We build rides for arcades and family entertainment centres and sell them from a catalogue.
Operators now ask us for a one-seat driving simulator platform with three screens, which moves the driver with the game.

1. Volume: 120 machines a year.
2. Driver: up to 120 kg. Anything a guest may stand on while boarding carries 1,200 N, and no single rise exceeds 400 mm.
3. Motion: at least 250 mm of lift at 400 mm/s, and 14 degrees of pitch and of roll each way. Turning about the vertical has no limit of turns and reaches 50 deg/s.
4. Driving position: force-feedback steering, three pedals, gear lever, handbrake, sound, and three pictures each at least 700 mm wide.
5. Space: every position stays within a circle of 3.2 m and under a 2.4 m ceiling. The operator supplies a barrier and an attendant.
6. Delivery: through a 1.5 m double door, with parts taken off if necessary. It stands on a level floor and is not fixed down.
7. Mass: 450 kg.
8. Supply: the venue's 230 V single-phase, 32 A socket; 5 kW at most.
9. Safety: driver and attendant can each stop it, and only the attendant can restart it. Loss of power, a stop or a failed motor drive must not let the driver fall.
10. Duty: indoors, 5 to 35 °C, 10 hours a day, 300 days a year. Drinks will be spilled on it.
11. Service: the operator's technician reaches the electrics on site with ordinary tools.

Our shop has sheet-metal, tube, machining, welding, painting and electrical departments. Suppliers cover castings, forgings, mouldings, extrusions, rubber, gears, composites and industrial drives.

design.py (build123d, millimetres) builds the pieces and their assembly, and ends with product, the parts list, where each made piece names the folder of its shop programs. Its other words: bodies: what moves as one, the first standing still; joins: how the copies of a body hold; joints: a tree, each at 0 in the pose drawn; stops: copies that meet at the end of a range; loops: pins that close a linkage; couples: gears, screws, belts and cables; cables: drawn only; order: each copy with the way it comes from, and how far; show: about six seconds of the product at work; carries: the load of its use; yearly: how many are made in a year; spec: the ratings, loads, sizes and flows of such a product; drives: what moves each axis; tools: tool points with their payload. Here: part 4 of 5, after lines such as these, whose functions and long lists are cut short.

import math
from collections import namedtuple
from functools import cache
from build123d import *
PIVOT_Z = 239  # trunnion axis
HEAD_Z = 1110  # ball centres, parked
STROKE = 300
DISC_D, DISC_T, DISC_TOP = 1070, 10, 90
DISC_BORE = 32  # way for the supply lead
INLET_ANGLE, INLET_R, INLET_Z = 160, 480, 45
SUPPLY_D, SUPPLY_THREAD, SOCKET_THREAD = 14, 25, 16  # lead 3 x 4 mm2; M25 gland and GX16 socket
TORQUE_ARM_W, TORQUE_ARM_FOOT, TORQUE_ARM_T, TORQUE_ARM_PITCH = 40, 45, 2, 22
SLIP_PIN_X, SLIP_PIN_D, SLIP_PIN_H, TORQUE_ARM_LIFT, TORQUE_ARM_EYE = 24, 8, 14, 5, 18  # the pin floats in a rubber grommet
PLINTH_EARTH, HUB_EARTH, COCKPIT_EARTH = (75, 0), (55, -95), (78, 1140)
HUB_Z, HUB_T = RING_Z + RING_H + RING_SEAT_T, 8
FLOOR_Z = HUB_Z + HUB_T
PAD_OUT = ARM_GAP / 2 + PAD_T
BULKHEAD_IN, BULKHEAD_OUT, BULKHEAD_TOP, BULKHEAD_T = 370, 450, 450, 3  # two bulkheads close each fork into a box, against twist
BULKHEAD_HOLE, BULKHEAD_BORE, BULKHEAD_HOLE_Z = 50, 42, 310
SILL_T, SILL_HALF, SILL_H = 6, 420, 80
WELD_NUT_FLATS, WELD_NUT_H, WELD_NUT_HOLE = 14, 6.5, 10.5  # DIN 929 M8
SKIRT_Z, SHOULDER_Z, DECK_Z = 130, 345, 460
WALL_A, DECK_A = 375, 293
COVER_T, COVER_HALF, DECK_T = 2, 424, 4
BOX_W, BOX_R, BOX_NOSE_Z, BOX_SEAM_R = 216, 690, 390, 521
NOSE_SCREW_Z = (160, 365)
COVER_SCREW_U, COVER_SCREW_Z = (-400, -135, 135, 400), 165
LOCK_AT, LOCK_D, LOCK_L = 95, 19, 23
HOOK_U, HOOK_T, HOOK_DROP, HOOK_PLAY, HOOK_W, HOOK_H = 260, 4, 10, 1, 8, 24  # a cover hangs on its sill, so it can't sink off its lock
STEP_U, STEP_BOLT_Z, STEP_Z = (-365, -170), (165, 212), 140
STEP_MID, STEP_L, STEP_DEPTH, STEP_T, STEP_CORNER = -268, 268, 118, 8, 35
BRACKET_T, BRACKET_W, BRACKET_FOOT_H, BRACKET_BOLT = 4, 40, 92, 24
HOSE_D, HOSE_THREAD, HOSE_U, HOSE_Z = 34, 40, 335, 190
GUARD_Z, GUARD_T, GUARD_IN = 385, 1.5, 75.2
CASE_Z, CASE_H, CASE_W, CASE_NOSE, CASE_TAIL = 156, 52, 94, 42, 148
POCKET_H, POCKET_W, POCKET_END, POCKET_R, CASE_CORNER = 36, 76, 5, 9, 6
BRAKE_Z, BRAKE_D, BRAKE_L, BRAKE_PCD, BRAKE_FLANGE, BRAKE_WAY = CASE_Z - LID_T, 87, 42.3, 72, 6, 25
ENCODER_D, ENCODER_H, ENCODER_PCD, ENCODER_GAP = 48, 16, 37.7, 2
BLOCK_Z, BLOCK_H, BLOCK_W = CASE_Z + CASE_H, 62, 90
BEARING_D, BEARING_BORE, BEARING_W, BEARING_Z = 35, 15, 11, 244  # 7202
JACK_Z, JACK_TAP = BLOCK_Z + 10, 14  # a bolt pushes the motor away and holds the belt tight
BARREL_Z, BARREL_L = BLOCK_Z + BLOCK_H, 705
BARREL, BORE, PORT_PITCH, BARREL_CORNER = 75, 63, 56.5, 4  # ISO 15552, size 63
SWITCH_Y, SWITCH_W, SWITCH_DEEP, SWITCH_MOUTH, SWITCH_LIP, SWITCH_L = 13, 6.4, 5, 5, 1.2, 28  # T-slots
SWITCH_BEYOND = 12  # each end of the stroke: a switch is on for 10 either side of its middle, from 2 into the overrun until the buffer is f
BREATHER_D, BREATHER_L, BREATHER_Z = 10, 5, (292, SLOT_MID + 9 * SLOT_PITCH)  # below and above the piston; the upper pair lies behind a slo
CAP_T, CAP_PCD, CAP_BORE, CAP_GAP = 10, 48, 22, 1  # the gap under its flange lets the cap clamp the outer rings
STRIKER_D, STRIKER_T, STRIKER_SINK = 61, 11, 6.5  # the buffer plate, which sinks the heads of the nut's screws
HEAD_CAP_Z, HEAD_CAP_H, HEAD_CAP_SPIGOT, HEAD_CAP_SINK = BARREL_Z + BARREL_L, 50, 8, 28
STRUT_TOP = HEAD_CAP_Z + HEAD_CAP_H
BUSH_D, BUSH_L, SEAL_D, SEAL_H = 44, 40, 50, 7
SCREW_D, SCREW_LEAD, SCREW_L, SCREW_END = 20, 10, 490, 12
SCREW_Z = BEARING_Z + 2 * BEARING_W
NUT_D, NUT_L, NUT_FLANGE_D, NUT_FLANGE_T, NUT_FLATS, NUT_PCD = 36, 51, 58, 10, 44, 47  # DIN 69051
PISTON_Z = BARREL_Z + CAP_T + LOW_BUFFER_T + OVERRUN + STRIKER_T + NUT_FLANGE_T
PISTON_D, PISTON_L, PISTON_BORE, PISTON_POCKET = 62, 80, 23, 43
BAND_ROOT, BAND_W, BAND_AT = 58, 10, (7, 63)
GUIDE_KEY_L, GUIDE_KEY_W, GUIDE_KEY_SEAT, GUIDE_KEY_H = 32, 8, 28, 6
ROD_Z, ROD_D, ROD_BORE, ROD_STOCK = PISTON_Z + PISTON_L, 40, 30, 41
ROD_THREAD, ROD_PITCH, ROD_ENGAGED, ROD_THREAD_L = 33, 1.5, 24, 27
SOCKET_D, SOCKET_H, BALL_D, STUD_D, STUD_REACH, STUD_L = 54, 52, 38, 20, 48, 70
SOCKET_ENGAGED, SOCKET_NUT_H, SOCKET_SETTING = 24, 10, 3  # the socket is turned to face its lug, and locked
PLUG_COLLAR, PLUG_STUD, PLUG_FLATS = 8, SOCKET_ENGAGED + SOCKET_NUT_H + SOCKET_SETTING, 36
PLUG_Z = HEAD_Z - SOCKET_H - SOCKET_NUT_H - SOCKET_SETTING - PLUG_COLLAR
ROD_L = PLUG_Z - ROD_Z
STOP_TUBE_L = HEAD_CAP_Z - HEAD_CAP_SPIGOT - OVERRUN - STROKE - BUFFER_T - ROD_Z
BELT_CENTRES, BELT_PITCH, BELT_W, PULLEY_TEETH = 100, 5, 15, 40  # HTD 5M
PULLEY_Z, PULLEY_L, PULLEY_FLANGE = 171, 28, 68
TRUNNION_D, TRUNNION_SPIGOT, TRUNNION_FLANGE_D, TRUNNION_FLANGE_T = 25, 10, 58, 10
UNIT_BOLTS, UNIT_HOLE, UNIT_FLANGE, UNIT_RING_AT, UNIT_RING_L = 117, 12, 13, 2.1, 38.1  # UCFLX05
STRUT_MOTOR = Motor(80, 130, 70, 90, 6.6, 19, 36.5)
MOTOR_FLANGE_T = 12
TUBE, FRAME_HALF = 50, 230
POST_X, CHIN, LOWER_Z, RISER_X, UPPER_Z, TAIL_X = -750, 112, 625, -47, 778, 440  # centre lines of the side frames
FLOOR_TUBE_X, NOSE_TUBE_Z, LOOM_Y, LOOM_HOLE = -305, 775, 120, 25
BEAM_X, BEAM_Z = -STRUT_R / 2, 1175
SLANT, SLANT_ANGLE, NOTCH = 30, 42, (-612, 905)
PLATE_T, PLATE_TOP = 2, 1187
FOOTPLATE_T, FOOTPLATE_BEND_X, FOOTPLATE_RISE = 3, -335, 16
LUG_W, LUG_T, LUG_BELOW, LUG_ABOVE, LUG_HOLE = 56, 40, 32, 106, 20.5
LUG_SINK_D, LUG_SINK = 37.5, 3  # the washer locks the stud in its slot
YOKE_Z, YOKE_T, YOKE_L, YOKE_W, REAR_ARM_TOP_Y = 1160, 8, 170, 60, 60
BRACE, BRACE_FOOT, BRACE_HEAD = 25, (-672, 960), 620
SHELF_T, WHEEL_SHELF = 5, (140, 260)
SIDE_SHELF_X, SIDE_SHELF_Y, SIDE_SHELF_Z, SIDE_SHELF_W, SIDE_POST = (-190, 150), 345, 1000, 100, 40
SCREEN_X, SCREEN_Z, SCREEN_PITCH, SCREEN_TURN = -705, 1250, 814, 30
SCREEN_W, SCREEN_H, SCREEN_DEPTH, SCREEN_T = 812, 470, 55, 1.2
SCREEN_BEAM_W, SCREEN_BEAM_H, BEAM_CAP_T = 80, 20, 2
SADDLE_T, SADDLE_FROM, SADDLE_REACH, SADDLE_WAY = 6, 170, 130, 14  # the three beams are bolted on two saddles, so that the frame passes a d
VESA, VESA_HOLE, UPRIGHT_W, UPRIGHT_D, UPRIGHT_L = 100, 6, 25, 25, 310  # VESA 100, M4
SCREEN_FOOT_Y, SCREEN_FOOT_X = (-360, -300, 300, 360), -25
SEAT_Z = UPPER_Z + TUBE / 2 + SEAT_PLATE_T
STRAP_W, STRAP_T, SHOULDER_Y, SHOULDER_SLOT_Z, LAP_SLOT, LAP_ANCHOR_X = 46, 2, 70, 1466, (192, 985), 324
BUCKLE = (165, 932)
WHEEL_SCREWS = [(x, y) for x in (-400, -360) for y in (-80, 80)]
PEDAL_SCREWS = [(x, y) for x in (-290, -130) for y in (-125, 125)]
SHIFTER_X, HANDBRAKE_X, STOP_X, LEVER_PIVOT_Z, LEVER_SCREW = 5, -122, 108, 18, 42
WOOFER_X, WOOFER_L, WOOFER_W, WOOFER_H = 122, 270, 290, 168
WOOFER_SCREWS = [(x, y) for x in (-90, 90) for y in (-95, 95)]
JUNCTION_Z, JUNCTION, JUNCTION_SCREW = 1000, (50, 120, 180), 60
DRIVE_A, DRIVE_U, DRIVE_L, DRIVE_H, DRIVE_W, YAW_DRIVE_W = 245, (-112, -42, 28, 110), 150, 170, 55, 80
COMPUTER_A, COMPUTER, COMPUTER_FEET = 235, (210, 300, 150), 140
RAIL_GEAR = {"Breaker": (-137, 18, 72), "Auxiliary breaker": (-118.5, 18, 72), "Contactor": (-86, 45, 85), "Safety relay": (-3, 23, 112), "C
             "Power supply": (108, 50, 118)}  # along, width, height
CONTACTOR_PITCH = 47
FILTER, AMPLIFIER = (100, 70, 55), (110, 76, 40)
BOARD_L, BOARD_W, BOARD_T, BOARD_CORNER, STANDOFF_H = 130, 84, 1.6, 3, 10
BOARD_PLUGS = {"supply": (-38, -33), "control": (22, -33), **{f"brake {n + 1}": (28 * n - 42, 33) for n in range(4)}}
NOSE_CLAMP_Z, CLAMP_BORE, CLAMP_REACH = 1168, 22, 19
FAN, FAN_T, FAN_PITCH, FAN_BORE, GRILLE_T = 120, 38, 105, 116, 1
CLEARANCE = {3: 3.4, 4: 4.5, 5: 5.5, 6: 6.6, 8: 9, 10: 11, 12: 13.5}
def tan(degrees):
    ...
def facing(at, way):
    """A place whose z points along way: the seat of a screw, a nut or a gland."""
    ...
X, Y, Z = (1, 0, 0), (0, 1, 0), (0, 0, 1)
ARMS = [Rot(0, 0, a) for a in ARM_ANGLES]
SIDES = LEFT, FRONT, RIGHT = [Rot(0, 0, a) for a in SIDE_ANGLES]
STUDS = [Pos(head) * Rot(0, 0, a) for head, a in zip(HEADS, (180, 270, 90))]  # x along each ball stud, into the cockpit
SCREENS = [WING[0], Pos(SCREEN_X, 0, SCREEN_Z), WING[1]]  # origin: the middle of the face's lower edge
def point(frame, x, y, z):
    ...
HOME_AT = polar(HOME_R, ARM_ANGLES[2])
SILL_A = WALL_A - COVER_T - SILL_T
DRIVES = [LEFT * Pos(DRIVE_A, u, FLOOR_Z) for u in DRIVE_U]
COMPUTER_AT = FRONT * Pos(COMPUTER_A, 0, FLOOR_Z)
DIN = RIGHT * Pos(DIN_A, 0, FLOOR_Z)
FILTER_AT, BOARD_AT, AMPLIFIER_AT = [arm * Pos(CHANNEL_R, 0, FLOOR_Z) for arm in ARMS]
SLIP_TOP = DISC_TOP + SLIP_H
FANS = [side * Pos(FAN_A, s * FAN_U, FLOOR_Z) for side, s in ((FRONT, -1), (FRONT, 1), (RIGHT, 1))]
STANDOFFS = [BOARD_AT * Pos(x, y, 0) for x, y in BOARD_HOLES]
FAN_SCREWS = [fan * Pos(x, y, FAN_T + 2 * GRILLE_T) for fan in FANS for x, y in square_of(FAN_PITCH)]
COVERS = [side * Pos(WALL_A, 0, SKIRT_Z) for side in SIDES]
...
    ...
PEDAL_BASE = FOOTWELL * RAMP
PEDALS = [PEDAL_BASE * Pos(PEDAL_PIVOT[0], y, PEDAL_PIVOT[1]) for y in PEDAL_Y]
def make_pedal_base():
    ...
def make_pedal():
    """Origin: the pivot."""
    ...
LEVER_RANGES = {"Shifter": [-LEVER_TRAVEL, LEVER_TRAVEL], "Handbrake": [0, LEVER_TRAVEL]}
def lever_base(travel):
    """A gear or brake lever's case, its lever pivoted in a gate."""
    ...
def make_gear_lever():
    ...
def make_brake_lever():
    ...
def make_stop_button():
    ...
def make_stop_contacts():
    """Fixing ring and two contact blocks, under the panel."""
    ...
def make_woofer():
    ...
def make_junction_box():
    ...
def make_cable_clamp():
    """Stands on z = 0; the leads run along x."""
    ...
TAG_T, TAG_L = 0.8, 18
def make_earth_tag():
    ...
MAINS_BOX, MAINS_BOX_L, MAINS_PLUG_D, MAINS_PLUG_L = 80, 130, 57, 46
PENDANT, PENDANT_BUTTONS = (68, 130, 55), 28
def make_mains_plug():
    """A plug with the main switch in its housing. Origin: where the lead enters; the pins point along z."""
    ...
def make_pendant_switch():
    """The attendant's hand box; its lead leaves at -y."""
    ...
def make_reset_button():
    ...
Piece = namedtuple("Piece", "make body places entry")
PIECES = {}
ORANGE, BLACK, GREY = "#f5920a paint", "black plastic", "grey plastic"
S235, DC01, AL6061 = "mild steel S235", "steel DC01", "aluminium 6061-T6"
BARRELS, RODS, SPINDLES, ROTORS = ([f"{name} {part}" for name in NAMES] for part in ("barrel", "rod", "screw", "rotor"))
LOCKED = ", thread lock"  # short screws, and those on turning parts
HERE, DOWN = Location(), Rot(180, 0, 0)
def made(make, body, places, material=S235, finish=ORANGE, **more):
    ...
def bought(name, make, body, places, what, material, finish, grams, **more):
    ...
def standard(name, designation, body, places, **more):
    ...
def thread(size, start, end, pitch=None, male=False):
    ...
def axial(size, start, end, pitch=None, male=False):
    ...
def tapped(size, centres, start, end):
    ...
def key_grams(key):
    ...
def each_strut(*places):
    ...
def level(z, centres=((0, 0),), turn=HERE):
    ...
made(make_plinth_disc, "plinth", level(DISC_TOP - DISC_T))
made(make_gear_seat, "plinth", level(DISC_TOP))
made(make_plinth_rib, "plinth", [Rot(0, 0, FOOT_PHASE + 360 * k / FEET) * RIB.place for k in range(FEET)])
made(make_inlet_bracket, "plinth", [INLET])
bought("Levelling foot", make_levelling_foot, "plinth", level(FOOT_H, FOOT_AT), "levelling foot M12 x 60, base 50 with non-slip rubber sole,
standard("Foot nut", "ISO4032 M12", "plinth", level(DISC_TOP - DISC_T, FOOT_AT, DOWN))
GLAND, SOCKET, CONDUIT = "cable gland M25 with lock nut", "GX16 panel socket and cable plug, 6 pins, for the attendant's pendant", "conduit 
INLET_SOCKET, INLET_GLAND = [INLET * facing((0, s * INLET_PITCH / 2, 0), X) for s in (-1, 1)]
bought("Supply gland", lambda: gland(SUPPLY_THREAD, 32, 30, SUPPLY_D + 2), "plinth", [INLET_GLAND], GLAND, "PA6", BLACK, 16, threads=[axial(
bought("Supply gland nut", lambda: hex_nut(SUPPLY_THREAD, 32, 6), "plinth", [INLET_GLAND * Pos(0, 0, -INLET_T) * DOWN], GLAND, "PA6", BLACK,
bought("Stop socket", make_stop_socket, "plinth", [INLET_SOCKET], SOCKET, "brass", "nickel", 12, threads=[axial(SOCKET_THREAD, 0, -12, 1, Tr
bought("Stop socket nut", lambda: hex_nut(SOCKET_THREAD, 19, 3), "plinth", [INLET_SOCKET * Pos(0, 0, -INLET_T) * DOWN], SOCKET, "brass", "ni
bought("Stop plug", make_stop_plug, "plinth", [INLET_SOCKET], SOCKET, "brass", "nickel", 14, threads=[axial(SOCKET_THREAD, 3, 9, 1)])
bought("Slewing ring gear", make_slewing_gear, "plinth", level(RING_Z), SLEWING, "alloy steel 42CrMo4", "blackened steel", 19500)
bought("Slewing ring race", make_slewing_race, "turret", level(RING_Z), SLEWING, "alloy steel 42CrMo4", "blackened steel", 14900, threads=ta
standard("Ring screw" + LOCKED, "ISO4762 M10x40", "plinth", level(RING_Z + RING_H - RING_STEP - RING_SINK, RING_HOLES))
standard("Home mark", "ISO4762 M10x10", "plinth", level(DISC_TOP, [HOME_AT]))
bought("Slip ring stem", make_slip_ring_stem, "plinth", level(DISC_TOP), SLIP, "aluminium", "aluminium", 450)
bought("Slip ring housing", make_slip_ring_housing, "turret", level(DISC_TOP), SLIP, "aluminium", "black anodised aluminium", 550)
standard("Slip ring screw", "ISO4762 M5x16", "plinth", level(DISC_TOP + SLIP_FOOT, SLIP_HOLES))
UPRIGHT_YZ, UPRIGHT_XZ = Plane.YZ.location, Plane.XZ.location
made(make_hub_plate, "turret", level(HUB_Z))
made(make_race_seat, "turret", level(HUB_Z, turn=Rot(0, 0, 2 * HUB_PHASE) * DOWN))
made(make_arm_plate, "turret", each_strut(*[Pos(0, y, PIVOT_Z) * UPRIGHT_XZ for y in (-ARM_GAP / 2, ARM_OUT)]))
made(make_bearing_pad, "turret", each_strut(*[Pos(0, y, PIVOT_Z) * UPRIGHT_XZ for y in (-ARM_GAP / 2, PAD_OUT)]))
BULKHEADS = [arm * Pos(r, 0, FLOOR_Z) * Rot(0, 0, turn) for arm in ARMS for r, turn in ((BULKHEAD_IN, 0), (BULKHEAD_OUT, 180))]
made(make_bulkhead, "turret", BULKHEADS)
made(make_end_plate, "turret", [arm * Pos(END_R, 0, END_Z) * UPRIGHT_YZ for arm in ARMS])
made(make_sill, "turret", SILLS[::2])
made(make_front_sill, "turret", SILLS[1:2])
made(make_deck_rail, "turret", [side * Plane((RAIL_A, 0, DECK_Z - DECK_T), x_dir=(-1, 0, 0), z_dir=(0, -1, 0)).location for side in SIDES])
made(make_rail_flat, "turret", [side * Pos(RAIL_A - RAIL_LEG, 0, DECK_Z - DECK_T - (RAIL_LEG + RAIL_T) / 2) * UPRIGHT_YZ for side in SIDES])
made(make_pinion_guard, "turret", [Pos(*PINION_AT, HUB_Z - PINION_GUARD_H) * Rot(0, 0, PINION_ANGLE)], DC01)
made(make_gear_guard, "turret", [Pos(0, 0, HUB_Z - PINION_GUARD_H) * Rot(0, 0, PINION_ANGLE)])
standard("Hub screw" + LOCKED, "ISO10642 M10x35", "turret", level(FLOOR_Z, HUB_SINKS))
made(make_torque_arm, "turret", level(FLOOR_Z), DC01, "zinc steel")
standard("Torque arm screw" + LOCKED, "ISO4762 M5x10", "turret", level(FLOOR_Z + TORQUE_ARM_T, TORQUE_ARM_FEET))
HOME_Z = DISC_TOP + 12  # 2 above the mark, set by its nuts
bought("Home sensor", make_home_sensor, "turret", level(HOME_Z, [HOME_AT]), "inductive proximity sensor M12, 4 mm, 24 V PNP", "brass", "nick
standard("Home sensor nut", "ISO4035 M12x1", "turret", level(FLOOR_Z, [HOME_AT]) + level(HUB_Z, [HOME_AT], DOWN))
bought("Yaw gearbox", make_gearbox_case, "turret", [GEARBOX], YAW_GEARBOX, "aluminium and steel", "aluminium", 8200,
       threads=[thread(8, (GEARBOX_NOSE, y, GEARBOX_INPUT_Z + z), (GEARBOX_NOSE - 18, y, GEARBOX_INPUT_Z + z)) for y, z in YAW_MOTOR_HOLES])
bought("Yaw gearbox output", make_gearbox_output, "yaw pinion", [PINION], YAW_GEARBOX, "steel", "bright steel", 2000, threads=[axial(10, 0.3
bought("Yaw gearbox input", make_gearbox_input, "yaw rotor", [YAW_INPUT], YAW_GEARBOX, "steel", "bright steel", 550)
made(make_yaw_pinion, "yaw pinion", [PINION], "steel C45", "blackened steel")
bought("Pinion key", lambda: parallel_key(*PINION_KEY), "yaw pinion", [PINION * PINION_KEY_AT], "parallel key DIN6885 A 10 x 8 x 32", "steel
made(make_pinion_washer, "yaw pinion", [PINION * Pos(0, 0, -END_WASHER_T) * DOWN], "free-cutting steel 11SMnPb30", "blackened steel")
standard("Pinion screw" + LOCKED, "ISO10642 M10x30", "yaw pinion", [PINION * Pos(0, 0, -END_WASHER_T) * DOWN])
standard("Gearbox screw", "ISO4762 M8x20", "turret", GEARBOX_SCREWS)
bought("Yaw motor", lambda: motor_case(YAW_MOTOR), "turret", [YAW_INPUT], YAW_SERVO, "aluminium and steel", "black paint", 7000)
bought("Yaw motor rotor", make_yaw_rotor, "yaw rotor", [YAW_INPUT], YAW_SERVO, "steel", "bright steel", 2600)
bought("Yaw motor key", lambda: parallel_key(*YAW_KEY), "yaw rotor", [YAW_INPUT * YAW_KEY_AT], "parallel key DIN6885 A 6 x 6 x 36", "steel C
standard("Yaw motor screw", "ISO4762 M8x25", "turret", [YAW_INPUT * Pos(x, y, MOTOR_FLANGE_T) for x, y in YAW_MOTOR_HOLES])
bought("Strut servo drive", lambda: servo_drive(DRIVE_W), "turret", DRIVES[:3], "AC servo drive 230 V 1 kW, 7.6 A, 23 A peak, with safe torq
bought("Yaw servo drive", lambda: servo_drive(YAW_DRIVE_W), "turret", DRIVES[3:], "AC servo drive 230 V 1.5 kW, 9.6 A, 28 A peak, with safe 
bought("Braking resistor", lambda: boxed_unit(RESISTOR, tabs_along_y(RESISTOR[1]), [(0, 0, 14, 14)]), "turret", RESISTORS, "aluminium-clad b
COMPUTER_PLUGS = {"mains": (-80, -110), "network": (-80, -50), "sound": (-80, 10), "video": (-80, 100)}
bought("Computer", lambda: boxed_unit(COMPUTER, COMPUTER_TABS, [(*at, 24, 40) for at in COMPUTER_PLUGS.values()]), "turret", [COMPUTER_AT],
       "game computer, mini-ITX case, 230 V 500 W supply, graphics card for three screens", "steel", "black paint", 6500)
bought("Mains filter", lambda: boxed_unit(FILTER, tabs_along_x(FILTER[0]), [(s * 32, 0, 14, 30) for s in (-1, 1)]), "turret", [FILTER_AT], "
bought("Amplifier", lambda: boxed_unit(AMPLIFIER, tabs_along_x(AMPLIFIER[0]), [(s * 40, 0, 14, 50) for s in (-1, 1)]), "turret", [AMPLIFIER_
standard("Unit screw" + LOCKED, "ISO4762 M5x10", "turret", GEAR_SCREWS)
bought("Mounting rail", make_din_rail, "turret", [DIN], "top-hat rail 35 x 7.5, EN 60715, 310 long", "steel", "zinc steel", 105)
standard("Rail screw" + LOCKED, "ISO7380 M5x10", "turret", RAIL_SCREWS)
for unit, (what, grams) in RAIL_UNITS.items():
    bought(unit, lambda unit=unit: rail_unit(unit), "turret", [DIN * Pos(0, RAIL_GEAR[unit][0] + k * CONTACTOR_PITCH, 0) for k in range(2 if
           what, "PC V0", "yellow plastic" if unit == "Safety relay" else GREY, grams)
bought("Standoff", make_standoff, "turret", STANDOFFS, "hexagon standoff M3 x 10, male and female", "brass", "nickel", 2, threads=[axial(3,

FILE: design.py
made(make_brake_board, "turret", [BOARD_AT * Pos(0, 0, STANDOFF_H)], "FR4", "green plastic")
standard("Board screw" + LOCKED, "ISO4762 M3x6", "turret", [s * Pos(0, 0, STANDOFF_H + BOARD_T) for s in STANDOFFS])
bought("Fan", make_fan, "turret", [fan * Pos(0, 0, GRILLE_T) for fan in FANS], "axial fan 120 x 120 x 38, 24 V 8 W, 190 m3/h, 90 Pa", "PBT", BLACK, 260)
bought("Fan grille", make_fan_grille, "turret", [fan * Pos(0, 0, z) for z in (0, GRILLE_T + FAN_T) for fan in FANS], "stamped finger guard for a 120 mm fan", "steel", "chrome", 30)
standard("Fan screw" + LOCKED, "ISO4762 M4x50", "turret", FAN_SCREWS)

# Covers
made(make_corner_cheek, "turret", [arm * Pos(BOX_R, y, SKIRT_Z) * UPRIGHT_XZ for arm in ARMS for y in (COVER_T - BOX_W / 2, BOX_W / 2)], DC01)
made(make_corner_nose, "turret", [arm * Pos(BOX_R, 0, SKIRT_Z) for arm in ARMS], DC01)
standard("Nose screw" + LOCKED, "ISO7380 M6x10", "turret", [arm * facing((BOX_R, 0, z), X) for arm in ARMS for z in NOSE_SCREW_Z], finish="blackened steel")
made(make_deck, "turret", level(DECK_Z - DECK_T))
standard("Deck screw" + LOCKED, "ISO10642 M5x10", "turret", level(DECK_Z, DECK_SINKS))
for make, cover in zip((make_left_cover, make_front_cover, make_right_cover), COVERS):
    made(make, "turret", [cover], DC01)
made(make_cover_hook, "turret", [side * Plane((WALL_A - COVER_T, u - HOOK_T / 2, HUB_Z + SILL_H), x_dir=(-1, 0, 0), z_dir=Y).location for side in SIDES for u in (-HOOK_U, HOOK_U)])
made(make_drip_tray, "turret", [cover * Pos(-COVER_T, 0, TRAY_Z) for cover in COVERS], DC01, "black paint")
standard("Cover screw" + LOCKED, "ISO7380 M6x10", "turret", [side * facing((WALL_A, u, COVER_SCREW_Z), X) for side in SIDES for u in COVER_SCREW_U], finish="blackened steel")
LOCK = "cam lock 19 x 23, cam 35, keyed alike"
bought("Cam lock", make_cam_lock, "turret", LOCKS, LOCK, "zinc die-cast", "chrome", 40, threads=[axial(LOCK_D, 0, -LOCK_L, 1, True)])
bought("Cam lock nut", lambda: hex_nut(LOCK_D, 22, 3), "turret", [lock * Pos(0, 0, -COVER_T) * DOWN for lock in LOCKS], LOCK, "zinc steel", "zinc steel", 3, threads=[axial(LOCK_D, 0, 3, 1)])
bought("Cam lock cam", make_lock_cam, "turret", [lock * Pos(0, 0, -LOCK_L - 0.5) for lock in LOCKS], LOCK, "zinc steel", "zinc steel", 9)
bought("Cam lock key", make_lock_key, "turret", [LOCKS[0] * Pos(0, 0, 2.5)], LOCK, "brass with a plastic bow", "blue plastic", 7)
STEP_BRACKETS = [LEFT * Pos(WALL_A, u - BRACKET_BOLT, STEP_Z) for u in STEP_U]
made(make_step_bracket, "turret", STEP_BRACKETS)
made(make_step_tread, "turret", [LEFT * Pos(WALL_A + 2, STEP_MID, SHOULDER_Z - STEP_T)])
bought("Step nut", make_weld_nut, "turret", [LEFT * facing((SILL_A, u, z), (-1, 0, 0)) for u in STEP_U for z in STEP_BOLT_Z], "hexagon weld nut DIN 929 M8", S235, ORANGE, 5.5,
       threads=[axial(8, -0.8, WELD_NUT_H)])
standard("Step screw" + LOCKED, "ISO7380 M8x20", "turret", [LEFT * facing((WALL_A + BRACKET_T, u, z), X) for u in STEP_U for z in STEP_BOLT_Z], finish="blackened steel")
HOSE_ENDS = [FRONT * facing((SILL_A + SILL_T, HOSE_U, HOSE_Z), X), HOSE_BRACKET * BRACKET_GLAND]
bought("Hose gland", lambda: gland(HOSE_THREAD, 48, 34, HOSE_D + 0.5), ["turret", "cockpit"], HOSE_ENDS, CONDUIT, "PA6", BLACK, 35, threads=[axial(HOSE_THREAD, 0, -GLAND_THREAD_L, 1.5, True)])
bought("Hose gland nut", lambda: hex_nut(HOSE_THREAD, 48, 7), ["turret", "cockpit"], [end * Pos(0, 0, -t) * DOWN for end, t in zip(HOSE_ENDS, (SILL_T, FOOTPLATE_T))], CONDUIT, "PA6", BLACK, 8, threads=[axial(HOSE_THREAD, 0, 7, 1.5)])

# Struts
ANODISED = "black anodised aluminium"
PIVOTS = [Plane((0, 0, PIVOT_Z), x_dir=Z, z_dir=(0, s, 0)).location for s in (-1, 1)]  # z along each trunnion
MOTOR = Pos(-BELT_CENTRES, 0, BLOCK_Z)
made(make_belt_case, BARRELS, each_strut(*level(CASE_Z)), AL6061, ANODISED)
made(make_belt_lid, BARRELS, each_strut(*level(BRAKE_Z)), S235, "zinc steel")
standard("Lid screw" + LOCKED, "ISO4762 M4x12", BARRELS, each_strut(*level(BRAKE_Z, LID_HOLES, DOWN)))
made(make_bearing_block, BARRELS, each_strut(*level(BLOCK_Z)), AL6061, ANODISED)
made(make_bearing_cap, BARRELS, each_strut(*level(BARREL_Z)), AL6061, "aluminium")
standard("Cap screw" + LOCKED, "ISO4762 M5x16", BARRELS, each_strut(*level(BARREL_Z + CAP_T - CAP_SINK, CAP_HOLES)))
BEARING, BEARINGS = "angular-contact ball bearing 7202 B, 15 x 35 x 11", each_strut(Pos(0, 0, BEARING_Z), Pos(0, 0, BEARING_Z + BEARING_W))
bought("Screw bearing outer ring", make_bearing_outer, BARRELS, BEARINGS, BEARING, "bearing steel", "bright steel", 23)
bought("Screw bearing inner ring", make_bearing_inner, SPINDLES, BEARINGS, BEARING, "bearing steel", "bright steel", 22)
bought("Bearing lock nut", make_lock_nut, SPINDLES, each_strut(*level(BEARING_Z)), "self-locking bearing lock nut M15 x 1", "steel", "bright steel", 10, threads=[axial(BEARING_BORE, 0, -5, 1)])
BALL_SCREW = "ball screw and nut 20 x 10, thread 490 long, 11 kN"
bought("Ball screw", make_ball_screw, SPINDLES, each_strut(*level(SCREW_Z)), BALL_SCREW, "bearing steel", "bright steel", 1300,
       threads=[axial(BEARING_BORE, -33, -21, 1, True), axial(4, SCREW_END_Z - SCREW_Z, SCREW_END_Z - SCREW_Z + SHAFT_TAP)])
bought("Ball nut", make_ball_nut, RODS, each_strut(*level(PISTON_Z)), BALL_SCREW, "bearing steel", "grey steel", 340)
made(make_buffer_plate, RODS, each_strut(*level(PISTON_Z - NUT_FLANGE_T, turn=DOWN)), AL6061, "aluminium")
standard("Nut screw" + LOCKED, "ISO4762 M6x30", RODS, each_strut(*level(PISTON_Z - NUT_FLANGE_T - STRIKER_T + STRIKER_SINK, NUT_HOLES, DOWN)))
made(make_tip_bush, SPINDLES, each_strut(*level(SCREW_Z + SCREW_L)), "acetal (POM)", "white plastic")
bought("Tip circlip", make_circlip, SPINDLES, each_strut(*level(CIRCLIP_Z + 0.05)), "shaft circlip DIN 471 15 x 1", "spring steel", "blackened steel", 1, flexible=True)
made(make_piston, RODS, each_strut(*level(PISTON_Z)), AL6061, "aluminium", threads=[axial(ROD_THREAD, PISTON_L + THREAD_RELIEF, PISTON_L + ROD_ENGAGED, ROD_PITCH, True)])
bought("Guide band", lambda: ring(BORE - 0.12, BAND_ROOT, BAND_W - 0.2), RODS, each_strut(*[Pos(0, 0, PISTON_Z + z + 0.1) for z in BAND_AT]), "guide band 63 x 58 x 9.8, bronze-filled PTFE tape", "PTFE", "#d8c98a plastic", 13)
made(make_guide_key, RODS, each_strut(Pos(GUIDE_KEY_SEAT, 0, PISTON_Z + PISTON_L / 2) * UPRIGHT_YZ), "acetal (POM)", "white plastic")
PIECES["Piston magnet"] = Piece(make_magnet, RODS, each_strut(*[Pos(0, 0, PISTON_Z) * magnet for magnet in MAGNETS]), {"bought": "MAGNET 10x3"})
made(make_rod, RODS, each_strut(*level(ROD_Z)), "steel C45", "chrome", threads=[axial(ROD_THREAD, 0, ROD_THREAD_L, ROD_PITCH), axial(ROD_THREAD, ROD_L, ROD_L - ROD_THREAD_L, ROD_PITCH)])
made(make_rod_plug, RODS, each_strut(*level(PLUG_Z)), "alloy steel 42CrMo4", "zinc steel",
     threads=[axial(ROD_THREAD, -THREAD_RELIEF, -ROD_ENGAGED, ROD_PITCH, True), axial(STUD_D, PLUG_COLLAR + THREAD_RELIEF, PLUG_COLLAR + PLUG_STUD, ROD_PITCH, True)])
made(make_stop_tube, RODS, each_strut(*level(ROD_Z)), "aluminium 6063-T6", "aluminium")
made(make_upper_buffer, RODS, each_strut(*level(ROD_Z + STOP_TUBE_L)), "rubber NBR", "black rubber")
made(make_lower_buffer, BARRELS, each_strut(*level(BARREL_Z + CAP_T)), "rubber NBR", "black rubber")
made(make_barrel, BARRELS, each_strut(*level(BARREL_Z)), "aluminium 6063-T6", "aluminium")
bought("Breather", make_breather, BARRELS, each_strut(*[facing(at, out) for at, out in BREATHERS]), "flush breather plug M10 x 1, slotted, sintered bronze filter, with pre-applied thread lock",
       "sintered bronze", "bronze", 2, threads=[axial(BREATHER_D, 0, -BREATHER_L, 1, True)])
standard("Barrel screw", "ISO4762 M8x90", BARRELS, each_strut(*level(CASE_Z + POCKET_H + CASE_SINK, PORTS, DOWN)))
made(make_head_cap, BARRELS, each_strut(*level(HEAD_CAP_Z)), AL6061, ANODISED)
bought("Rod bush", lambda: ring(BUSH_D + 0.07, ROD_D + 0.04, BUSH_L), BARRELS, each_strut(*level(HEAD_CAP_Z - HEAD_CAP_SPIGOT)), "wrapped composite bush 40 x 44 x 40", "steel strip with bronze and PTFE lining", "tin-plated steel", 79)
bought("Rod wiper", make_rod_seal, BARRELS, each_strut(*level(STRUT_TOP - SEAL_H)), "press-in rod wiper 40 x 50 x 7", "rubber NBR", "black rubber", 8)
standard("Head cap screw", "ISO4762 M8x45", BARRELS, each_strut(*level(STRUT_TOP - HEAD_CAP_SINK, PORTS)))
SERVO = "AC servo motor 80 flange, 230 V 1 kW, 3.2 N m, 3000 rpm, with absolute encoder, IP65 with its plugs"
bought("Strut motor", lambda: motor_case(STRUT_MOTOR), BARRELS, each_strut(MOTOR), SERVO, "aluminium and steel", "black paint", 1900)
bought("Strut motor rotor", make_strut_rotor, ROTORS, each_strut(MOTOR), SERVO, "steel", "bright steel", 900, threads=[axial(5, SHAFT_END_Z - BLOCK_Z, SHAFT_END_Z - BLOCK_Z + SHAFT_TAP)])
standard("Motor washer", "ISO7089 M5", BARRELS, each_strut(*level(BLOCK_Z + MOTOR_FLANGE_T, MOTOR_HOLES)))
standard("Motor screw" + LOCKED, "ISO4762 M5x25", BARRELS, each_strut(*level(BLOCK_Z + MOTOR_FLANGE_T + WASHERS[5][2], MOTOR_HOLES)))
standard("Jack bolt", "ISO4017 M6x30", BARRELS, each_strut(facing((STRUT_MOTOR.flange / 2 - BELT_CENTRES + HEADS_OF["ISO4017"][6][1], 0, JACK_Z), (-1, 0, 0))))
standard("Jack nut", "ISO4032 M6", BARRELS, each_strut(facing((-BARREL / 2, 0, JACK_Z), (-1, 0, 0))))
for shaft, bodies, x, bore, key, key_x in (("Motor", ROTORS, -BELT_CENTRES, STRUT_MOTOR.shaft, MOTOR_KEY, MOTOR_KEY_X), ("Screw", SPINDLES, 0, SCREW_END, SCREW_KEY, SCREW_KEY_X)):
    bought(f"{shaft} pulley", lambda sizes=(bore, key, key_x): pulley(*sizes), bodies, each_strut(Pos(x, 0, PULLEY_Z)), f"timing pulley HTD 5M, 40 teeth, 15 mm belt, bore {bore}, keyway", "aluminium 6061", "aluminium", 175)
    bought(f"{shaft} key", lambda key=key: parallel_key(*key), bodies, each_strut(Pos(x + key_x, 0, KEY_Z)), "parallel key DIN6885 A {} x {} x {}".format(*key), "steel C45", "bright steel", key_grams(key))
bought("Motor pulley washer", lambda: ring(28, CLEARANCE[5], 3), ROTORS, each_strut(Pos(-BELT_CENTRES, 0, PULLEY_Z) * DOWN), "shaft end washer 28 x 5.5 x 3", "steel", "zinc steel", 14)
standard("Motor pulley screw" + LOCKED, "ISO4762 M5x16", ROTORS, each_strut(Pos(-BELT_CENTRES, 0, PULLEY_Z - 3) * DOWN))
bought("Timing belt", make_timing_belt, BARRELS, each_strut(*level(BELT_Z)), "timing belt HTD 5M, 15 wide, endless, 400 long, 80 teeth", "rubber", "black rubber", 21, flexible=True)
# The brake sits on the screw itself, so the rider does not hang on the belt
BRAKE = "spring-applied brake 4 N m, 24 V 20 W, bore 11, 87 x 42.3, with flange and dust band"
made(make_pulley_spacer, SPINDLES, each_strut(*level(PULLEY_Z - SPACER_L)), "aluminium 6063-T6", "aluminium")
bought("Brake key", lambda: parallel_key(*BRAKE_KEY), SPINDLES, each_strut(Pos(BRAKE_KEY_X, 0, BRAKE_KEY_Z)), "parallel key DIN6885 A 4 x 4 x 14", "steel C45", "bright steel", key_grams(BRAKE_KEY))
bought("Screw brake", make_brake_body, BARRELS, each_strut(*level(BRAKE_Z)), BRAKE, "steel", "black paint", 1100, threads=tapped(4, ENCODER_HOLES, -BRAKE_L, 11 - BRAKE_L))
bought("Screw brake rotor", make_brake_rotor, SPINDLES, each_strut(*level(BRAKE_Z)), BRAKE, "steel", "grey steel", 80)
standard("Brake screw" + LOCKED, "ISO4762 M4x50", BARRELS, each_strut(*level(ENCODER_Z, BRAKE_HOLES, DOWN)))
bought("Magnet screw" + LOCKED, make_magnet_screw, SPINDLES, each_strut(*level(BRAKE_HUB_Z)), "magnet carrier M4 with collar, for an on-axis encoder", "stainless steel 303", "bright steel", 16,
       threads=[axial(4, 0, 14, male=True)])
bought("Screw encoder", make_screw_encoder, BARRELS, each_strut(*level(ENCODER_Z)), "on-axis magnetic encoder 48 x 16, 5 V, 1024 lines, IP67", "aluminium", ANODISED, 55)
standard("Encoder screw" + LOCKED, "ISO4762 M4x25", BARRELS, each_strut(*level(ENCODER_Z - ENCODER_H, ENCODER_HOLES, DOWN)))
SWITCHES = [Pos(SWITCH_DEEP - BARREL / 2, s * SWITCH_Y, PISTON_Z + PISTON_L / 2 + rise) for s, rise in ((-1, -SWITCH_BEYOND), (1, STROKE + SWITCH_BEYOND))]
bought("Limit switch", make_limit_switch, BARRELS, each_strut(*SWITCHES), "Hall-effect cylinder switch 24 V, normally closed, with clamp screw, for a 6.4 T-slot", "PA6", BLACK, 8)
made(make_strut_guard, BARRELS, each_strut(*level(GUARD_Z)), DC01)
made(make_guard_back, BARRELS, each_strut(*level(GUARD_Z)), DC01)
standard("Guard screw" + LOCKED, "ISO7380 M4x6", BARRELS, each_strut(*GUARD_SCREWS), finish="blackened steel")
made(make_trunnion, BARRELS, each_strut(*[p * Pos(0, 0, BLOCK_W / 2) for p in PIVOTS]), "alloy steel 42CrMo4", "blackened steel")
standard("Trunnion screw" + LOCKED, "ISO4762 M8x25", BARRELS, each_strut(*[p * Pos(x, y, BLOCK_W / 2 + TRUNNION_FLANGE_T) for p in PIVOTS for x, y in TRUNNION_HOLES]))
UNIT, UNITS = "oval flanged bearing unit UCFLX05, shaft 25, bolts 117 apart, two grub screws", each_strut(*[p * Pos(0, 0, PAD_OUT) for p in PIVOTS])
bought("Trunnion bearing housing", make_unit_housing, "turret", UNITS, UNIT, "cast iron", "green paint", 900)
bought("Trunnion bearing inner ring", make_unit_ring, BARRELS, UNITS, UNIT, "bearing steel", "bright steel", 200,
       threads=[thread(6, point(grub, 0, 0, 1.5), point(grub, 0, 0, -6)) for grub in GRUBS])
standard("Bearing grub screw" + LOCKED, "ISO4026 M6x6", BARRELS, [unit * grub for unit in UNITS for grub in GRUBS])
UNIT_SEATS = [unit * Pos(s * UNIT_BOLTS / 2, 0, UNIT_FLANGE) for unit in UNITS for s in (-1, 1)]
standard("Trunnion bearing washer", "ISO7089 M10", "turret", UNIT_SEATS)
standard("Trunnion bearing bolt" + LOCKED, "ISO4017 M10x25", "turret", [seat * Pos(0, 0, WASHERS[10][2]) for seat in UNIT_SEATS])
BALL_JOINT, STUD_AXES = "angle ball joint, preloaded, ball 38, socket M20 x 1.5, stud M20, tilts 25 degrees, 30 kN", [stud * UPRIGHT_YZ for stud in STUDS]
standard("Socket lock nut", "ISO4035 M20x1.5", RODS, each_strut(*level(HEAD_Z - SOCKET_H - SOCKET_NUT_H)))
bought("Ball socket", make_ball_socket, RODS, STUDS, BALL_JOINT, "steel", "black paint", 850, threads=[axial(STUD_D, -SOCKET_H, SOCKET_ENGAGED + 3 - SOCKET_H, ROD_PITCH)])
bought("Ball stud", make_ball_stud, "cockpit", STUD_AXES, BALL_JOINT, "alloy steel", "blackened steel", 520, threads=[axial(STUD_D, STUD_REACH + LUG_T - 8, STUD_REACH + STUD_L, male=True)])
standard("Stud washer", "ISO7089 M20", "cockpit", [axis * Pos(0, 0, STUD_REACH + LUG_T - LUG_SINK) for axis in STUD_AXES], finish="blackened steel")
standard("Stud nut", "ISO7040 M20", "cockpit", [axis * Pos(0, 0, STUD_REACH + LUG_T - LUG_SINK + WASHERS[20][2]) for axis in STUD_AXES], finish="blackened steel")

# Cockpit frame
for make, tube in ((make_front_post, POST), (make_chin_tube, CHIN_TUBE), (make_lower_rail, LOWER_RAIL), (make_riser, RISER)):
    made(make, "cockpit", [flank * tube.place for flank in FLANKS])
for make, flank, tube in ((make_left_seat_rail, FLANKS[0], SEAT_RAIL), (make_right_seat_rail, FLANKS[1], RIGHT_SEAT_RAIL), (make_tail_tube, FLANKS[0], TAIL_TUBE)):
    made(make, "cockpit", [flank * tube.place])
for make, tube in ((make_upper_slant, UPPER_SLANT), (make_lower_slant, LOWER_SLANT), (make_top_stay, TOP_STAY)):
    made(make, "cockpit", [flank * tube.place for flank in SLANTS])
for make, tube in ((make_wheel_beam, WHEEL_BEAM), (make_left_rear_arm, REAR_ARMS[0]), (make_right_rear_arm, REAR_ARMS[1]), (make_centre_screen_beam, CENTRE_BEAM),
                   (make_left_brace, BRACES[0]), (make_right_brace, BRACES[1]), (make_shelf_arm, SHELF_ARM), (make_shelf_post, SHELF_POST)):
    made(make, "cockpit", [tube.place])
OVER = Pos(0, 0, 2 * SCREEN_Z - SCREEN_BEAM_H) * DOWN  # turns the left wing into the right one
made(make_cross_tube, "cockpit", [Pos(at) * CROSS_TUBE.place for at in CROSS_AT])
made(make_floor_tube, "cockpit", [Pos(at) * CROSS_TUBE.place for at in FLOOR_AT])
made(make_wing_screen_beam, "cockpit", [LEFT_BEAM.place, OVER * LEFT_BEAM.place])

made(make_beam_cap, "cockpit", [turn * LEFT_BEAM.place * DOWN for turn in (HERE, OVER)])
made(make_brace_lug, "cockpit", list(BRACE_LUGS))
made(make_beam_saddle, "cockpit", [turn * SADDLE for turn in (HERE, Pos(0, 0, 2 * BEAM_UNDER - SADDLE_T) * DOWN)])
BRACE_PLATES = [Plane((BRACE_FOOT[0], s * (FRAME_HALF + PLATE_T), BRACE_FOOT[1]), x_dir=X, z_dir=(0, s, 0)).location for s in (-1, 1)]
made(make_brace_plate, "cockpit", BRACE_PLATES)
standard("Brace screw" + LOCKED, "ISO7380 M6x10", "cockpit", [plate * at for plate in BRACE_PLATES for at in level(-PLATE_T, BRACE_TAPS[6], DOWN)], finish="blackened steel")
BEAM_BOLTS = [saddle_bolts(-1)[2:], saddle_bolts(-1)[:2] + saddle_bolts(1)[:2], saddle_bolts(1)[2:]]  # of each beam
standard("Beam bolt" + LOCKED, "ISO4762 M6x30", "cockpit", [bolt for bolts in BEAM_BOLTS for bolt in bolts], finish="blackened steel")
made(make_screen_upright, "cockpit", [screen * Pos(0, s * VESA / 2, 0) * UPRIGHT.place for screen in SCREENS for s in (-1, 1)])
SCREEN_BACKS = [screen * facing((-SCREEN_DEPTH, y, z), (-1, 0, 0)) for screen in SCREENS for y, z in VESA_AT]
SCREEN_FEET = [screen * Pos(SCREEN_FOOT_X, y, 0) * DOWN for screen in SCREENS for y in SCREEN_FOOT_Y]
made(make_upright_sleeve, "cockpit", SCREEN_BACKS)
made(make_beam_sleeve, "cockpit", SCREEN_FEET + [bolt * DOWN for bolts in BEAM_BOLTS for bolt in bolts])
made(make_head_lug, "cockpit", [axis * Pos(0, 0, STUD_REACH) for axis in STUD_AXES])
made(make_yoke_plate, "cockpit", [Pos(REAR_LUG_X, 0, YOKE_Z)])
made(make_side_plate, "cockpit", [Pos(NOTCH[0], y, NOTCH[1]) * UPRIGHT_XZ for y in (-FRAME_HALF, FRAME_HALF + PLATE_T)], DC01)
made(make_nose_plate, "cockpit", [NOSE], DC01)
made(make_footplate, "cockpit", [FOOTWELL])
made(make_hose_bracket, "cockpit", [HOSE_BRACKET])
made(make_seat_plate, "cockpit", [Pos(SEAT_PLATE_MID, 0, UPPER_TOP)])
made(make_wheel_shelf, "cockpit", [Pos(WHEEL_SHELF_X, 0, BEAM_Z + TUBE / 2)])
made(make_side_shelf, "cockpit", [Pos(SIDE_SHELF_MID, SIDE_SHELF_Y, SIDE_SHELF_Z)])

# Screens, seat and controls
DISPLAY = "LCD monitor 34 inch 21:9, 230 V 60 W, VESA 100, without its stand"
made(make_screen_case, "cockpit", SCREENS, DC01)
bought("Display", make_display, "cockpit", SCREENS, DISPLAY, "ABS and steel", BLACK, 3900,
       threads=[thread(4, (SCREEN_T - SCREEN_DEPTH, y, z), (SCREEN_T - SCREEN_DEPTH + DISPLAY_TAP, y, z)) for y, z in VESA_AT])
bought("Display panel", make_display_panel, "cockpit", SCREENS, DISPLAY, "LCD panel", "#8fb0b0 plastic", 1300)
MASKS = [screen * at for screen in SCREENS for at in (Pos(0, 0, SCREEN_T), Pos(0, 0, SCREEN_H - SCREEN_T) * DOWN)]
made(make_screen_mask, "cockpit", MASKS, DC01, "black paint")
PIECES["Mask nut"] = Piece(make_clinch_nut, "cockpit", [mask * Pos(SCREEN_FOOT_X, y, SCREEN_T) for mask in MASKS for y in SCREEN_FOOT_Y], {"bought": "CLINCH M6"})
standard("Mask screw" + LOCKED, "ISO7380 M6x10", "cockpit", [screen * Pos(SCREEN_FOOT_X, y, SCREEN_H) for screen in SCREENS for y in SCREEN_FOOT_Y])
standard("Screen washer", "ISO7089 M4", "cockpit", [back * Pos(0, 0, UPRIGHT_D) for back in SCREEN_BACKS], finish="blackened steel")
standard("Screen screw, nylon patch", "ISO4762 M4x35", "cockpit", [back * Pos(0, 0, UPRIGHT_D + WASHERS[4][2]) for back in SCREEN_BACKS], finish="blackened steel")
standard("Screen foot screw" + LOCKED, "ISO4762 M6x30", "cockpit", [foot * Pos(0, 0, SCREEN_BEAM_H) for foot in SCREEN_FEET], finish="blackened steel")
SEAT = "bucket seat with runners and headrest speaker"
bought("Seat shell", make_seat_shell, "cockpit", [HERE], SEAT, "glass-fibre polyester", "#101114 paint", 6500)
bought("Seat padding", make_seat_padding, "cockpit", [HERE], SEAT, "foam", "#1c1f2c fabric", 2300)
bought("Seat runners", make_seat_runners, "cockpit", [HERE], SEAT, "steel", "black paint", 2600, threads=tapped(8, SEAT_BOLTS, SEAT_Z, SEAT_Z + 16))
bought("Seat speaker", make_seat_speaker, "cockpit", [HERE], SEAT, "ABS", "#667080 plastic", 350)
standard("Seat screw" + LOCKED, "ISO4762 M8x16", "cockpit", level(UPPER_TOP, SEAT_BOLTS, DOWN))
HARNESS, RED = "four-point harness with turn buckle and buckle switch", "#e0102c fabric"
bought("Shoulder strap", make_shoulder_strap, "cockpit", [Pos(0, s * SHOULDER_Y, 0) for s in (-1, 1)], HARNESS, "polyester fabric", RED, 200)
bought("Left lap strap", lambda: lap_strap(-1), "cockpit", [HERE], HARNESS, "polyester fabric", RED, 130)
bought("Right lap strap", lambda: lap_strap(1), "cockpit", [HERE], HARNESS, "polyester fabric", RED, 130)
bought("Buckle", make_buckle, "cockpit", [Pos(BUCKLE[0], 0, BUCKLE[1])], HARNESS, "steel and PA6", BLACK, 380)
ANCHORS = [facing((LAP_ANCHOR_X, s * FRAME_HALF, UPPER_Z), (0, s, 0)) for s in (-1, 1)] + [facing((TAIL_X + TUBE / 2, s * SHOULDER_Y, UPPER_Z), X) for s in (-1, 1)]
made(make_anchor_sleeve, "cockpit", [anchor * DOWN for anchor in ANCHORS])
standard("Anchor washer", "ISO7089 M10", "cockpit", [anchor * Pos(0, 0, STRAP_T) for anchor in ANCHORS])
standard("Anchor bolt", "ISO4017 M10x70", "cockpit", [anchor * Pos(0, 0, STRAP_T + WASHERS[10][2]) for anchor in ANCHORS])
standard("Anchor nut", "ISO7040 M10", "cockpit", [anchor * Pos(0, 0, -TUBE) * DOWN for anchor in ANCHORS])
STEERING, PEDAL_SET = "force-feedback steering wheel, 24 V brushless motor with belt gearing and encoder, 3 N m, USB", "three-pedal set with return springs and position sensors, USB"
bought("Wheel base", make_wheel_base, "cockpit", [HERE], STEERING, "ABS and steel", BLACK, 2400, threads=tapped(6, WHEEL_SCREWS, WHEEL_BASE_Z, WHEEL_BASE_Z + 12))
bought("Wheel spokes", make_wheel_spokes, "wheel", [WHEEL], STEERING, "aluminium", "aluminium", 550)
bought("Wheel rim", make_wheel_rim, "wheel", [WHEEL], STEERING, "leather on foam", "#1c1f2c plastic", 450)
bought("Pedal base", make_pedal_base, "cockpit", [PEDAL_BASE], PEDAL_SET, "ABS and steel", "#3c4060 plastic", 2200, threads=tapped(6, PEDAL_SCREWS, 0, 14))
PEDAL_NAMES = ["clutch", "brake", "throttle"]
bought("Pedal", make_pedal, PEDAL_NAMES, PEDALS, PEDAL_SET, "aluminium", "aluminium", 220)
LEVERS = [Pos(x, SIDE_SHELF_Y, SIDE_SHELF_Z + SHELF_T) for x in (SHIFTER_X, HANDBRAKE_X)]
for name, make, at, what in (("Shifter", make_gear_lever, LEVERS[0], "sequential gear shifter with centring spring, USB"), ("Handbrake", make_brake_lever, LEVERS[1], "handbrake lever with return spring, USB")):
    bought(f"{name} base", lambda name=name: lever_base(LEVER_RANGES[name]), "cockpit", [at], what, "ABS and steel", BLACK, 450, threads=tapped(6, [(-LEVER_SCREW, 0), (LEVER_SCREW, 0)], 0, 12))
    bought(f"{name} lever", make, name.lower(), [at * Pos(0, 0, LEVER_PIVOT_Z)], what, "ABS and steel", BLACK, 150)
STOP, STOP_AT = "latching mushroom stop switch for a 22 mm hole, two NC contacts 24 V 2 A", Pos(STOP_X, SIDE_SHELF_Y, SIDE_SHELF_Z + SHELF_T)
bought("Emergency stop button", make_stop_button, "cockpit", [STOP_AT], STOP, "PA6", "red plastic", 28, threads=[axial(22, -0.5, -14, 1.5, True)])
bought("Emergency stop contacts", make_stop_contacts, "cockpit", [STOP_AT], STOP, "PA6", GREY, 32, threads=[axial(22, -SHELF_T, -SHELF_T - 11, 1.5)])
bought("Subwoofer", make_woofer, "cockpit", [Pos(WOOFER_X, 0, UPPER_TOP)], "subwoofer box 4 ohm 50 W", "MDF", "#1a1416 paint", 4200, threads=tapped(6, WOOFER_SCREWS, 0, -12))
standard("Wheel screw" + LOCKED, "ISO7380 M6x12", "cockpit", level(WHEEL_BASE_Z - SHELF_T, WHEEL_SCREWS, DOWN), finish="blackened steel")
standard("Pedal screw" + LOCKED, "ISO7380 M6x12", "cockpit", [PEDAL_BASE * at for at in level(-FOOTPLATE_T, PEDAL_SCREWS, DOWN)], finish="blackened steel")
standard("Lever screw" + LOCKED, "ISO7380 M6x12", "cockpit", level(SIDE_SHELF_Z, [(x, SIDE_SHELF_Y) for x in LEVER_SCREWS_X], DOWN), finish="blackened steel")
standard("Subwoofer screw" + LOCKED, "ISO7380 M6x12", "cockpit", level(SEAT_Z, [(WOOFER_X + x, y) for x, y in WOOFER_SCREWS]))
JUNCTION_AT = Pos(NOSE_X, 0, JUNCTION_Z)
bought("Junction box", make_junction_box, "cockpit", [JUNCTION_AT], "junction box with keyed sockets, 24 V 5 A supply and USB hub, M5 brass inserts", "ABS V0", BLACK, 500,
       threads=[thread(5, (0, 0, s * JUNCTION_SCREW), (13, 0, s * JUNCTION_SCREW)) for s in (-1, 1)])
standard("Junction screw, nylon patch", "ISO7380 M5x12", "cockpit", [NOSE * at for at in JUNCTION_SCREWS], finish="blackened steel")


# Cable clamps, earthing and supply
bought("Cable clamp", make_cable_clamp, "cockpit", [Plane((NOSE_X, 0, NOSE_CLAMP_Z), x_dir=Z, z_dir=X).location], "cable clamp for a 22 mm bundle, M5 insert", "PA6", BLACK, 4, threads=[axial(5, 0, 7)])
standard("Nose clamp screw" + LOCKED, "ISO7380 M5x8", "cockpit", [NOSE * CLAMP_SCREW], finish="blackened steel")
RAMP_WAYS = [PEDAL_BASE * Pos(RAMP_CABLE_AT, y, 0) for y, _ in RAMP_CABLE_HOLES]
LOOM_WAYS = [facing((x + s * TUBE / 2, LOOM_Y, z), (s, 0, 0)) for x, _, z in FLOOR_AT for s in (-1, 1)]
FORK_WAYS = [bulkhead * facing((0, 0, BULKHEAD_HOLE_Z - FLOOR_Z), (-1, 0, 0)) for bulkhead in BULKHEADS]

for name, body, sizes, places, grams in (
        ("Ramp grommet", "cockpit", (RAMP_CABLE_HOLES[0][1], 32, FOOTPLATE_T), RAMP_WAYS[:1], 5), ("Loom grommet", "cockpit", (LOOM_HOLE, 19, FOOTPLATE_T), RAMP_WAYS[1:] + LOOM_WAYS, 3),
        ("Fork grommet", "turret", (BULKHEAD_HOLE, BULKHEAD_BORE, BULKHEAD_T), FORK_WAYS, 7),
        ("Torque arm grommet", "turret", (TORQUE_ARM_EYE, SLIP_PIN_D - 0.2, TORQUE_ARM_T), [Pos(SLIP_PIN_X, 0, SLIP_TOP + TORQUE_ARM_LIFT + TORQUE_ARM_T)], 2)):
    bought(name, lambda sizes=sizes: grommet(*sizes), body, places, "rubber grommet for a {0} mm hole, {0} x {1}, {2} mm panel".format(*sizes), "rubber", "black rubber", grams, flexible=True)
for name, body, sizes, places in (("Supply bush", "plinth", (DISC_BORE, DISC_T - 1), level(DISC_TOP - DISC_T, turn=DOWN)), ("Seat bush", "cockpit", (LOOM_HOLE, 6), level(SEAT_Z, [SEAT_CABLE_HOLE[:2]]))):
    bought(name, lambda sizes=sizes: cable_bush(*sizes), body, places, f"press-in rubber cable bush for a {sizes[0]} mm hole", "rubber", "black rubber", 3)
EARTHS = [Pos(*PLINTH_EARTH, DISC_TOP) * Rot(0, 0, 90), Pos(*HUB_EARTH, FLOOR_Z) * Rot(0, 0, 200), Plane((NOSE_X, *COCKPIT_EARTH), x_dir=(0, -1, 0), z_dir=X).location]
bought("Earth tag", make_earth_tag, ["plinth", "turret", "cockpit"], EARTHS, "crimp ring lug M5 for 4 mm2, green-yellow sleeve", "tinned copper", "tin-plated steel", 1.5)
standard("Earth screw", "ISO4762 M5x10", ["plinth", "turret"], [earth * Pos(0, 0, TAG_T) for earth in EARTHS[:2]])
standard("Cockpit earth screw, nylon patch", "ISO7380 M5x10", "cockpit", [NOSE * EARTH_SCREW])
standard("Cockpit earth nut", "ISO4032 M5", "cockpit", [EARTHS[2] * Pos(0, 0, TAG_T)])
MAINS_PLUG = Plane((-1215, -205, MAINS_BOX / 2), x_dir=(1, -1, 0), z_dir=(-1, -1, 0)).location
bought("Mains plug", make_mains_plug, "plinth", [MAINS_PLUG], "earthed mains plug CEE 230 V 32 A with lockable main switch and 30 mA RCD type B in its housing", "PA6", GREY, 900)
ATTENDANT, PENDANT_AT = "pendant with latching mushroom stop switch, two NC contacts 24 V 2 A, and reset button", Pos(-330, 1380, 0)
bought("Pendant switch", make_pendant_switch, "plinth", [PENDANT_AT], ATTENDANT, "PC", "yellow plastic", 210)
bought("Pendant stop button", make_stop_button, "plinth", [PENDANT_AT * Pos(0, PENDANT_BUTTONS, PENDANT[2])], ATTENDANT, "PA6", "red plastic", 28)
bought("Pendant reset button", make_reset_button, "plinth", [PENDANT_AT * Pos(0, -PENDANT_BUTTONS, PENDANT[2])], ATTENDANT, "PA6", "blue plastic", 14)

# ---------------------------------------------------------------- Cables
BEND = 3.2  # radius, in diameters
EARTH_WIRE, POWER, FEEDBACK, SIGNAL, SUPPLY = "#9bb820 plastic", "#e8661a plastic", "#5a3c9a plastic", "grey plastic", "black rubber"


def cable(d, finish, through):
    return {"d": d, "finish": finish, "through": [[body, [round(v, 2) for v in at], [round(v, 3) for v in along]] for body, at, along in through]}


def lead(d, finish, *stations):
    """A cable in straight runs, bent round each station. A body's name holds for the stations after it."""
    corners = []
    for station in stations:
        if isinstance(station, str):
            body = station
        else:
            corners.append((body, Vector(station)))
    ways = [(b - a).normalized() for (_, a), (_, b) in zip(corners, corners[1:])]
    through = [(*corners[0], ways[0])]
    for (body, at), before, after in zip(corners[1:], ways, ways[1:]):
        back = BEND * d * tan(before.get_angle(after) / 2)
        through += [(body, at - before * back, before), (body, at + after * back, after)]
    through.append((*corners[-1], ways[-1]))
    return cable(d, finish, through)


def above(at, z):
    return at[0], at[1], z


def jumper(d, finish, a, b, z, *between):
    """From one plug in the turning frame up to the height z, across, and down to another."""
    return lead(d, finish, "turret", a, above(a, z), *[above(at, z) for at in between], above(b, z), b)


def terminal(unit, row, along=0):
    middle, _, height = RAIL_GEAR[unit]
    return point(DIN, row * RAIL_TERMINAL, middle + along, height - 20)


def drive_plug(k, name, across=0):
    return point(DRIVES[k], DRIVE_PLUGS[name], across, DRIVE_H + PLUG_H)


def computer_plug(name, along=0):
    x, y = COMPUTER_PLUGS[name]
    return point(COMPUTER_AT, x, y + along, COMPUTER[2] + PLUG_H)


def filter_plug(side, across=0):
    return point(FILTER_AT, side * 32, across, FILTER[2] + PLUG_H)


def amplifier_plug(side, across=0):
    return point(AMPLIFIER_AT, side * 40, across, AMPLIFIER[2] + PLUG_H)


def board_plug(name, along=0):
    x, y = BOARD_PLUGS[name]
    return point(BOARD_AT, x + along, y, STANDOFF_H + BOARD_T + PLUG_H)


def motor_plug(place, motor, across):
    """On the face of a motor's power plug (across below 0) or encoder plug."""
    return point(place, -motor.flange / 2 - MOTOR_PLUG_L, across, motor.length - MOTOR_PLUG_BACK)


def mouth(k, across=0):
    """Where cables turn into the channel between two arm plates."""
    return point(ARMS[k], 215, across, 0)


def tag_end(n, beyond=0):
    return point(EARTHS[n], TAG_L + beyond, 0, 2.9)


def supply_leads():
    gland_at, socket_at = [lambda out, at=at: point(at, 0, 0, out) for at in (INLET_GLAND, INLET_SOCKET)]
    stem = [point(Rot(0, 0, INLET_ANGLE), 0, y, INLET_Z) for y in (4, -8)]
    floor = [(x, y, SUPPLY_D / 2) for x, y in ((-720, 290), (-1030, 30), (-1115, -95))]
    tail = [point(MAINS_PLUG, 0, 0, back) for back in (-30, 0)]
    pendant = [point(PENDANT_AT, 0, -PENDANT[1] / 2 - back, z) for back, z in ((110, 3), (45, PENDANT[2] / 2), (22, PENDANT[2] / 2))]
    return [lead(SUPPLY_D, SUPPLY, "plinth", above(stem[0], DISC_TOP + 20), stem[0], gland_at(-120), gland_at(70), *floor, *tail),
            lead(6, SIGNAL, "plinth", above(stem[1], DISC_TOP + 20), stem[1], socket_at(-120), socket_at(-12)),
            lead(6, SUPPLY, "plinth", socket_at(34), socket_at(70), (-500, 360, 3), (-330, 760, 3), *pendant),
            lead(4, EARTH_WIRE, "plinth", tag_end(0), tag_end(0, 25), (0, 70, DISC_TOP + 11), (0, 20, DISC_TOP + 11)),
            lead(4, EARTH_WIRE, "turret", tag_end(1), tag_end(1, 20), above(tag_end(1, 20), 235), (0, -24, 235), (0, -24, SLIP_TOP))]


def mains_leads():
    second = CONTACTOR_PITCH
    return [jumper(11, SUPPLY, (-8, 8, SLIP_TOP), filter_plug(1), 350, mouth(0, 30)),
            *[jumper(11, SUPPLY, filter_plug(-1, across), terminal(unit, 1), z, mouth(0, across)) for unit, across, z in (("Breaker", 8, 300), ("Auxiliary breaker", -8, 315))],
            jumper(9, SUPPLY, terminal("Breaker", -1), terminal("Contactor", 1, 8), 275), jumper(9, SUPPLY, terminal("Contactor", -1, 8), terminal("Contactor", 1, second + 8), 275),
            *[jumper(8, SUPPLY, terminal("Contactor", -1, second + 9 * k - 13.5), drive_plug(k, "mains"), 368) for k in range(len(DRIVES))],
            jumper(6, SUPPLY, terminal("Auxiliary breaker", -1, 6), terminal("Power supply", 1), 325), jumper(6, SUPPLY, terminal("Auxiliary breaker", -1), computer_plug("mains"), 360)]


def control_leads():
    home, last = (*HOME_AT, HOME_Z + 76), len(DRIVES) - 1
    fans = [jumper(4, SUPPLY, terminal("Power supply", -1, 10 + 5 * n), point(fan, 3 - FAN / 2, FAN / 4, GRILLE_T + FAN_T), 398) for n, fan in enumerate(FANS)]
    stop = [jumper(6, SIGNAL, (-14, -10, SLIP_TOP), terminal("Safety relay", -1, 7), 290), jumper(4, SUPPLY, terminal("Power supply", -1, -20), terminal("Safety relay", -1), 285),
            *[jumper(4, SIGNAL, terminal("Safety relay", 1, along), terminal("Contactor", 1, to), z) for along, to, z in ((-9, CONTACTOR_PITCH - 12, 282), (-4.5, -12, 290))],
            jumper(4, SIGNAL, terminal("Safety relay", 1), drive_plug(last, "stop", 8), 360), *[jumper(4, SIGNAL, drive_plug(k + 1, "stop", -8), drive_plug(k, "stop", 8), 352) for k in range(last)],
            jumper(4, SIGNAL, terminal("Safety relay", 1, 4.5), terminal("Controller", 1), 282), jumper(5, SUPPLY, terminal("Safety relay", 1, 9), board_plug("supply"), 310, mouth(1, -33))]
    return [*stop, jumper(4, SUPPLY, terminal("Power supply", -1, -7), terminal("Controller", -1, 28), 278),
            *[jumper(4, SIGNAL, drive_plug(k, "control", -3), board_plug("control", 5 * k - 5), 372, mouth(1, 5 * k - 25)) for k in range(len(DRIVES))],
            jumper(4, SUPPLY, terminal("Power supply", -1), amplifier_plug(-1, -15), 345, (-40, -20), mouth(2, -15)),
            jumper(4, SIGNAL, computer_plug("sound"), amplifier_plug(-1, 15), 352, (-90, -60), mouth(2, 15)),
            *[jumper(5, SIGNAL, terminal("Controller", -1, 8 * k - 28), drive_plug(k, "control", -10), 378) for k in range(len(DRIVES))],
            jumper(5, "blue plastic", terminal("Controller", -1, 8), computer_plug("network"), 350), jumper(4, SIGNAL, terminal("Controller", -1, 18), home, 330, (-40, -20)), *fans]
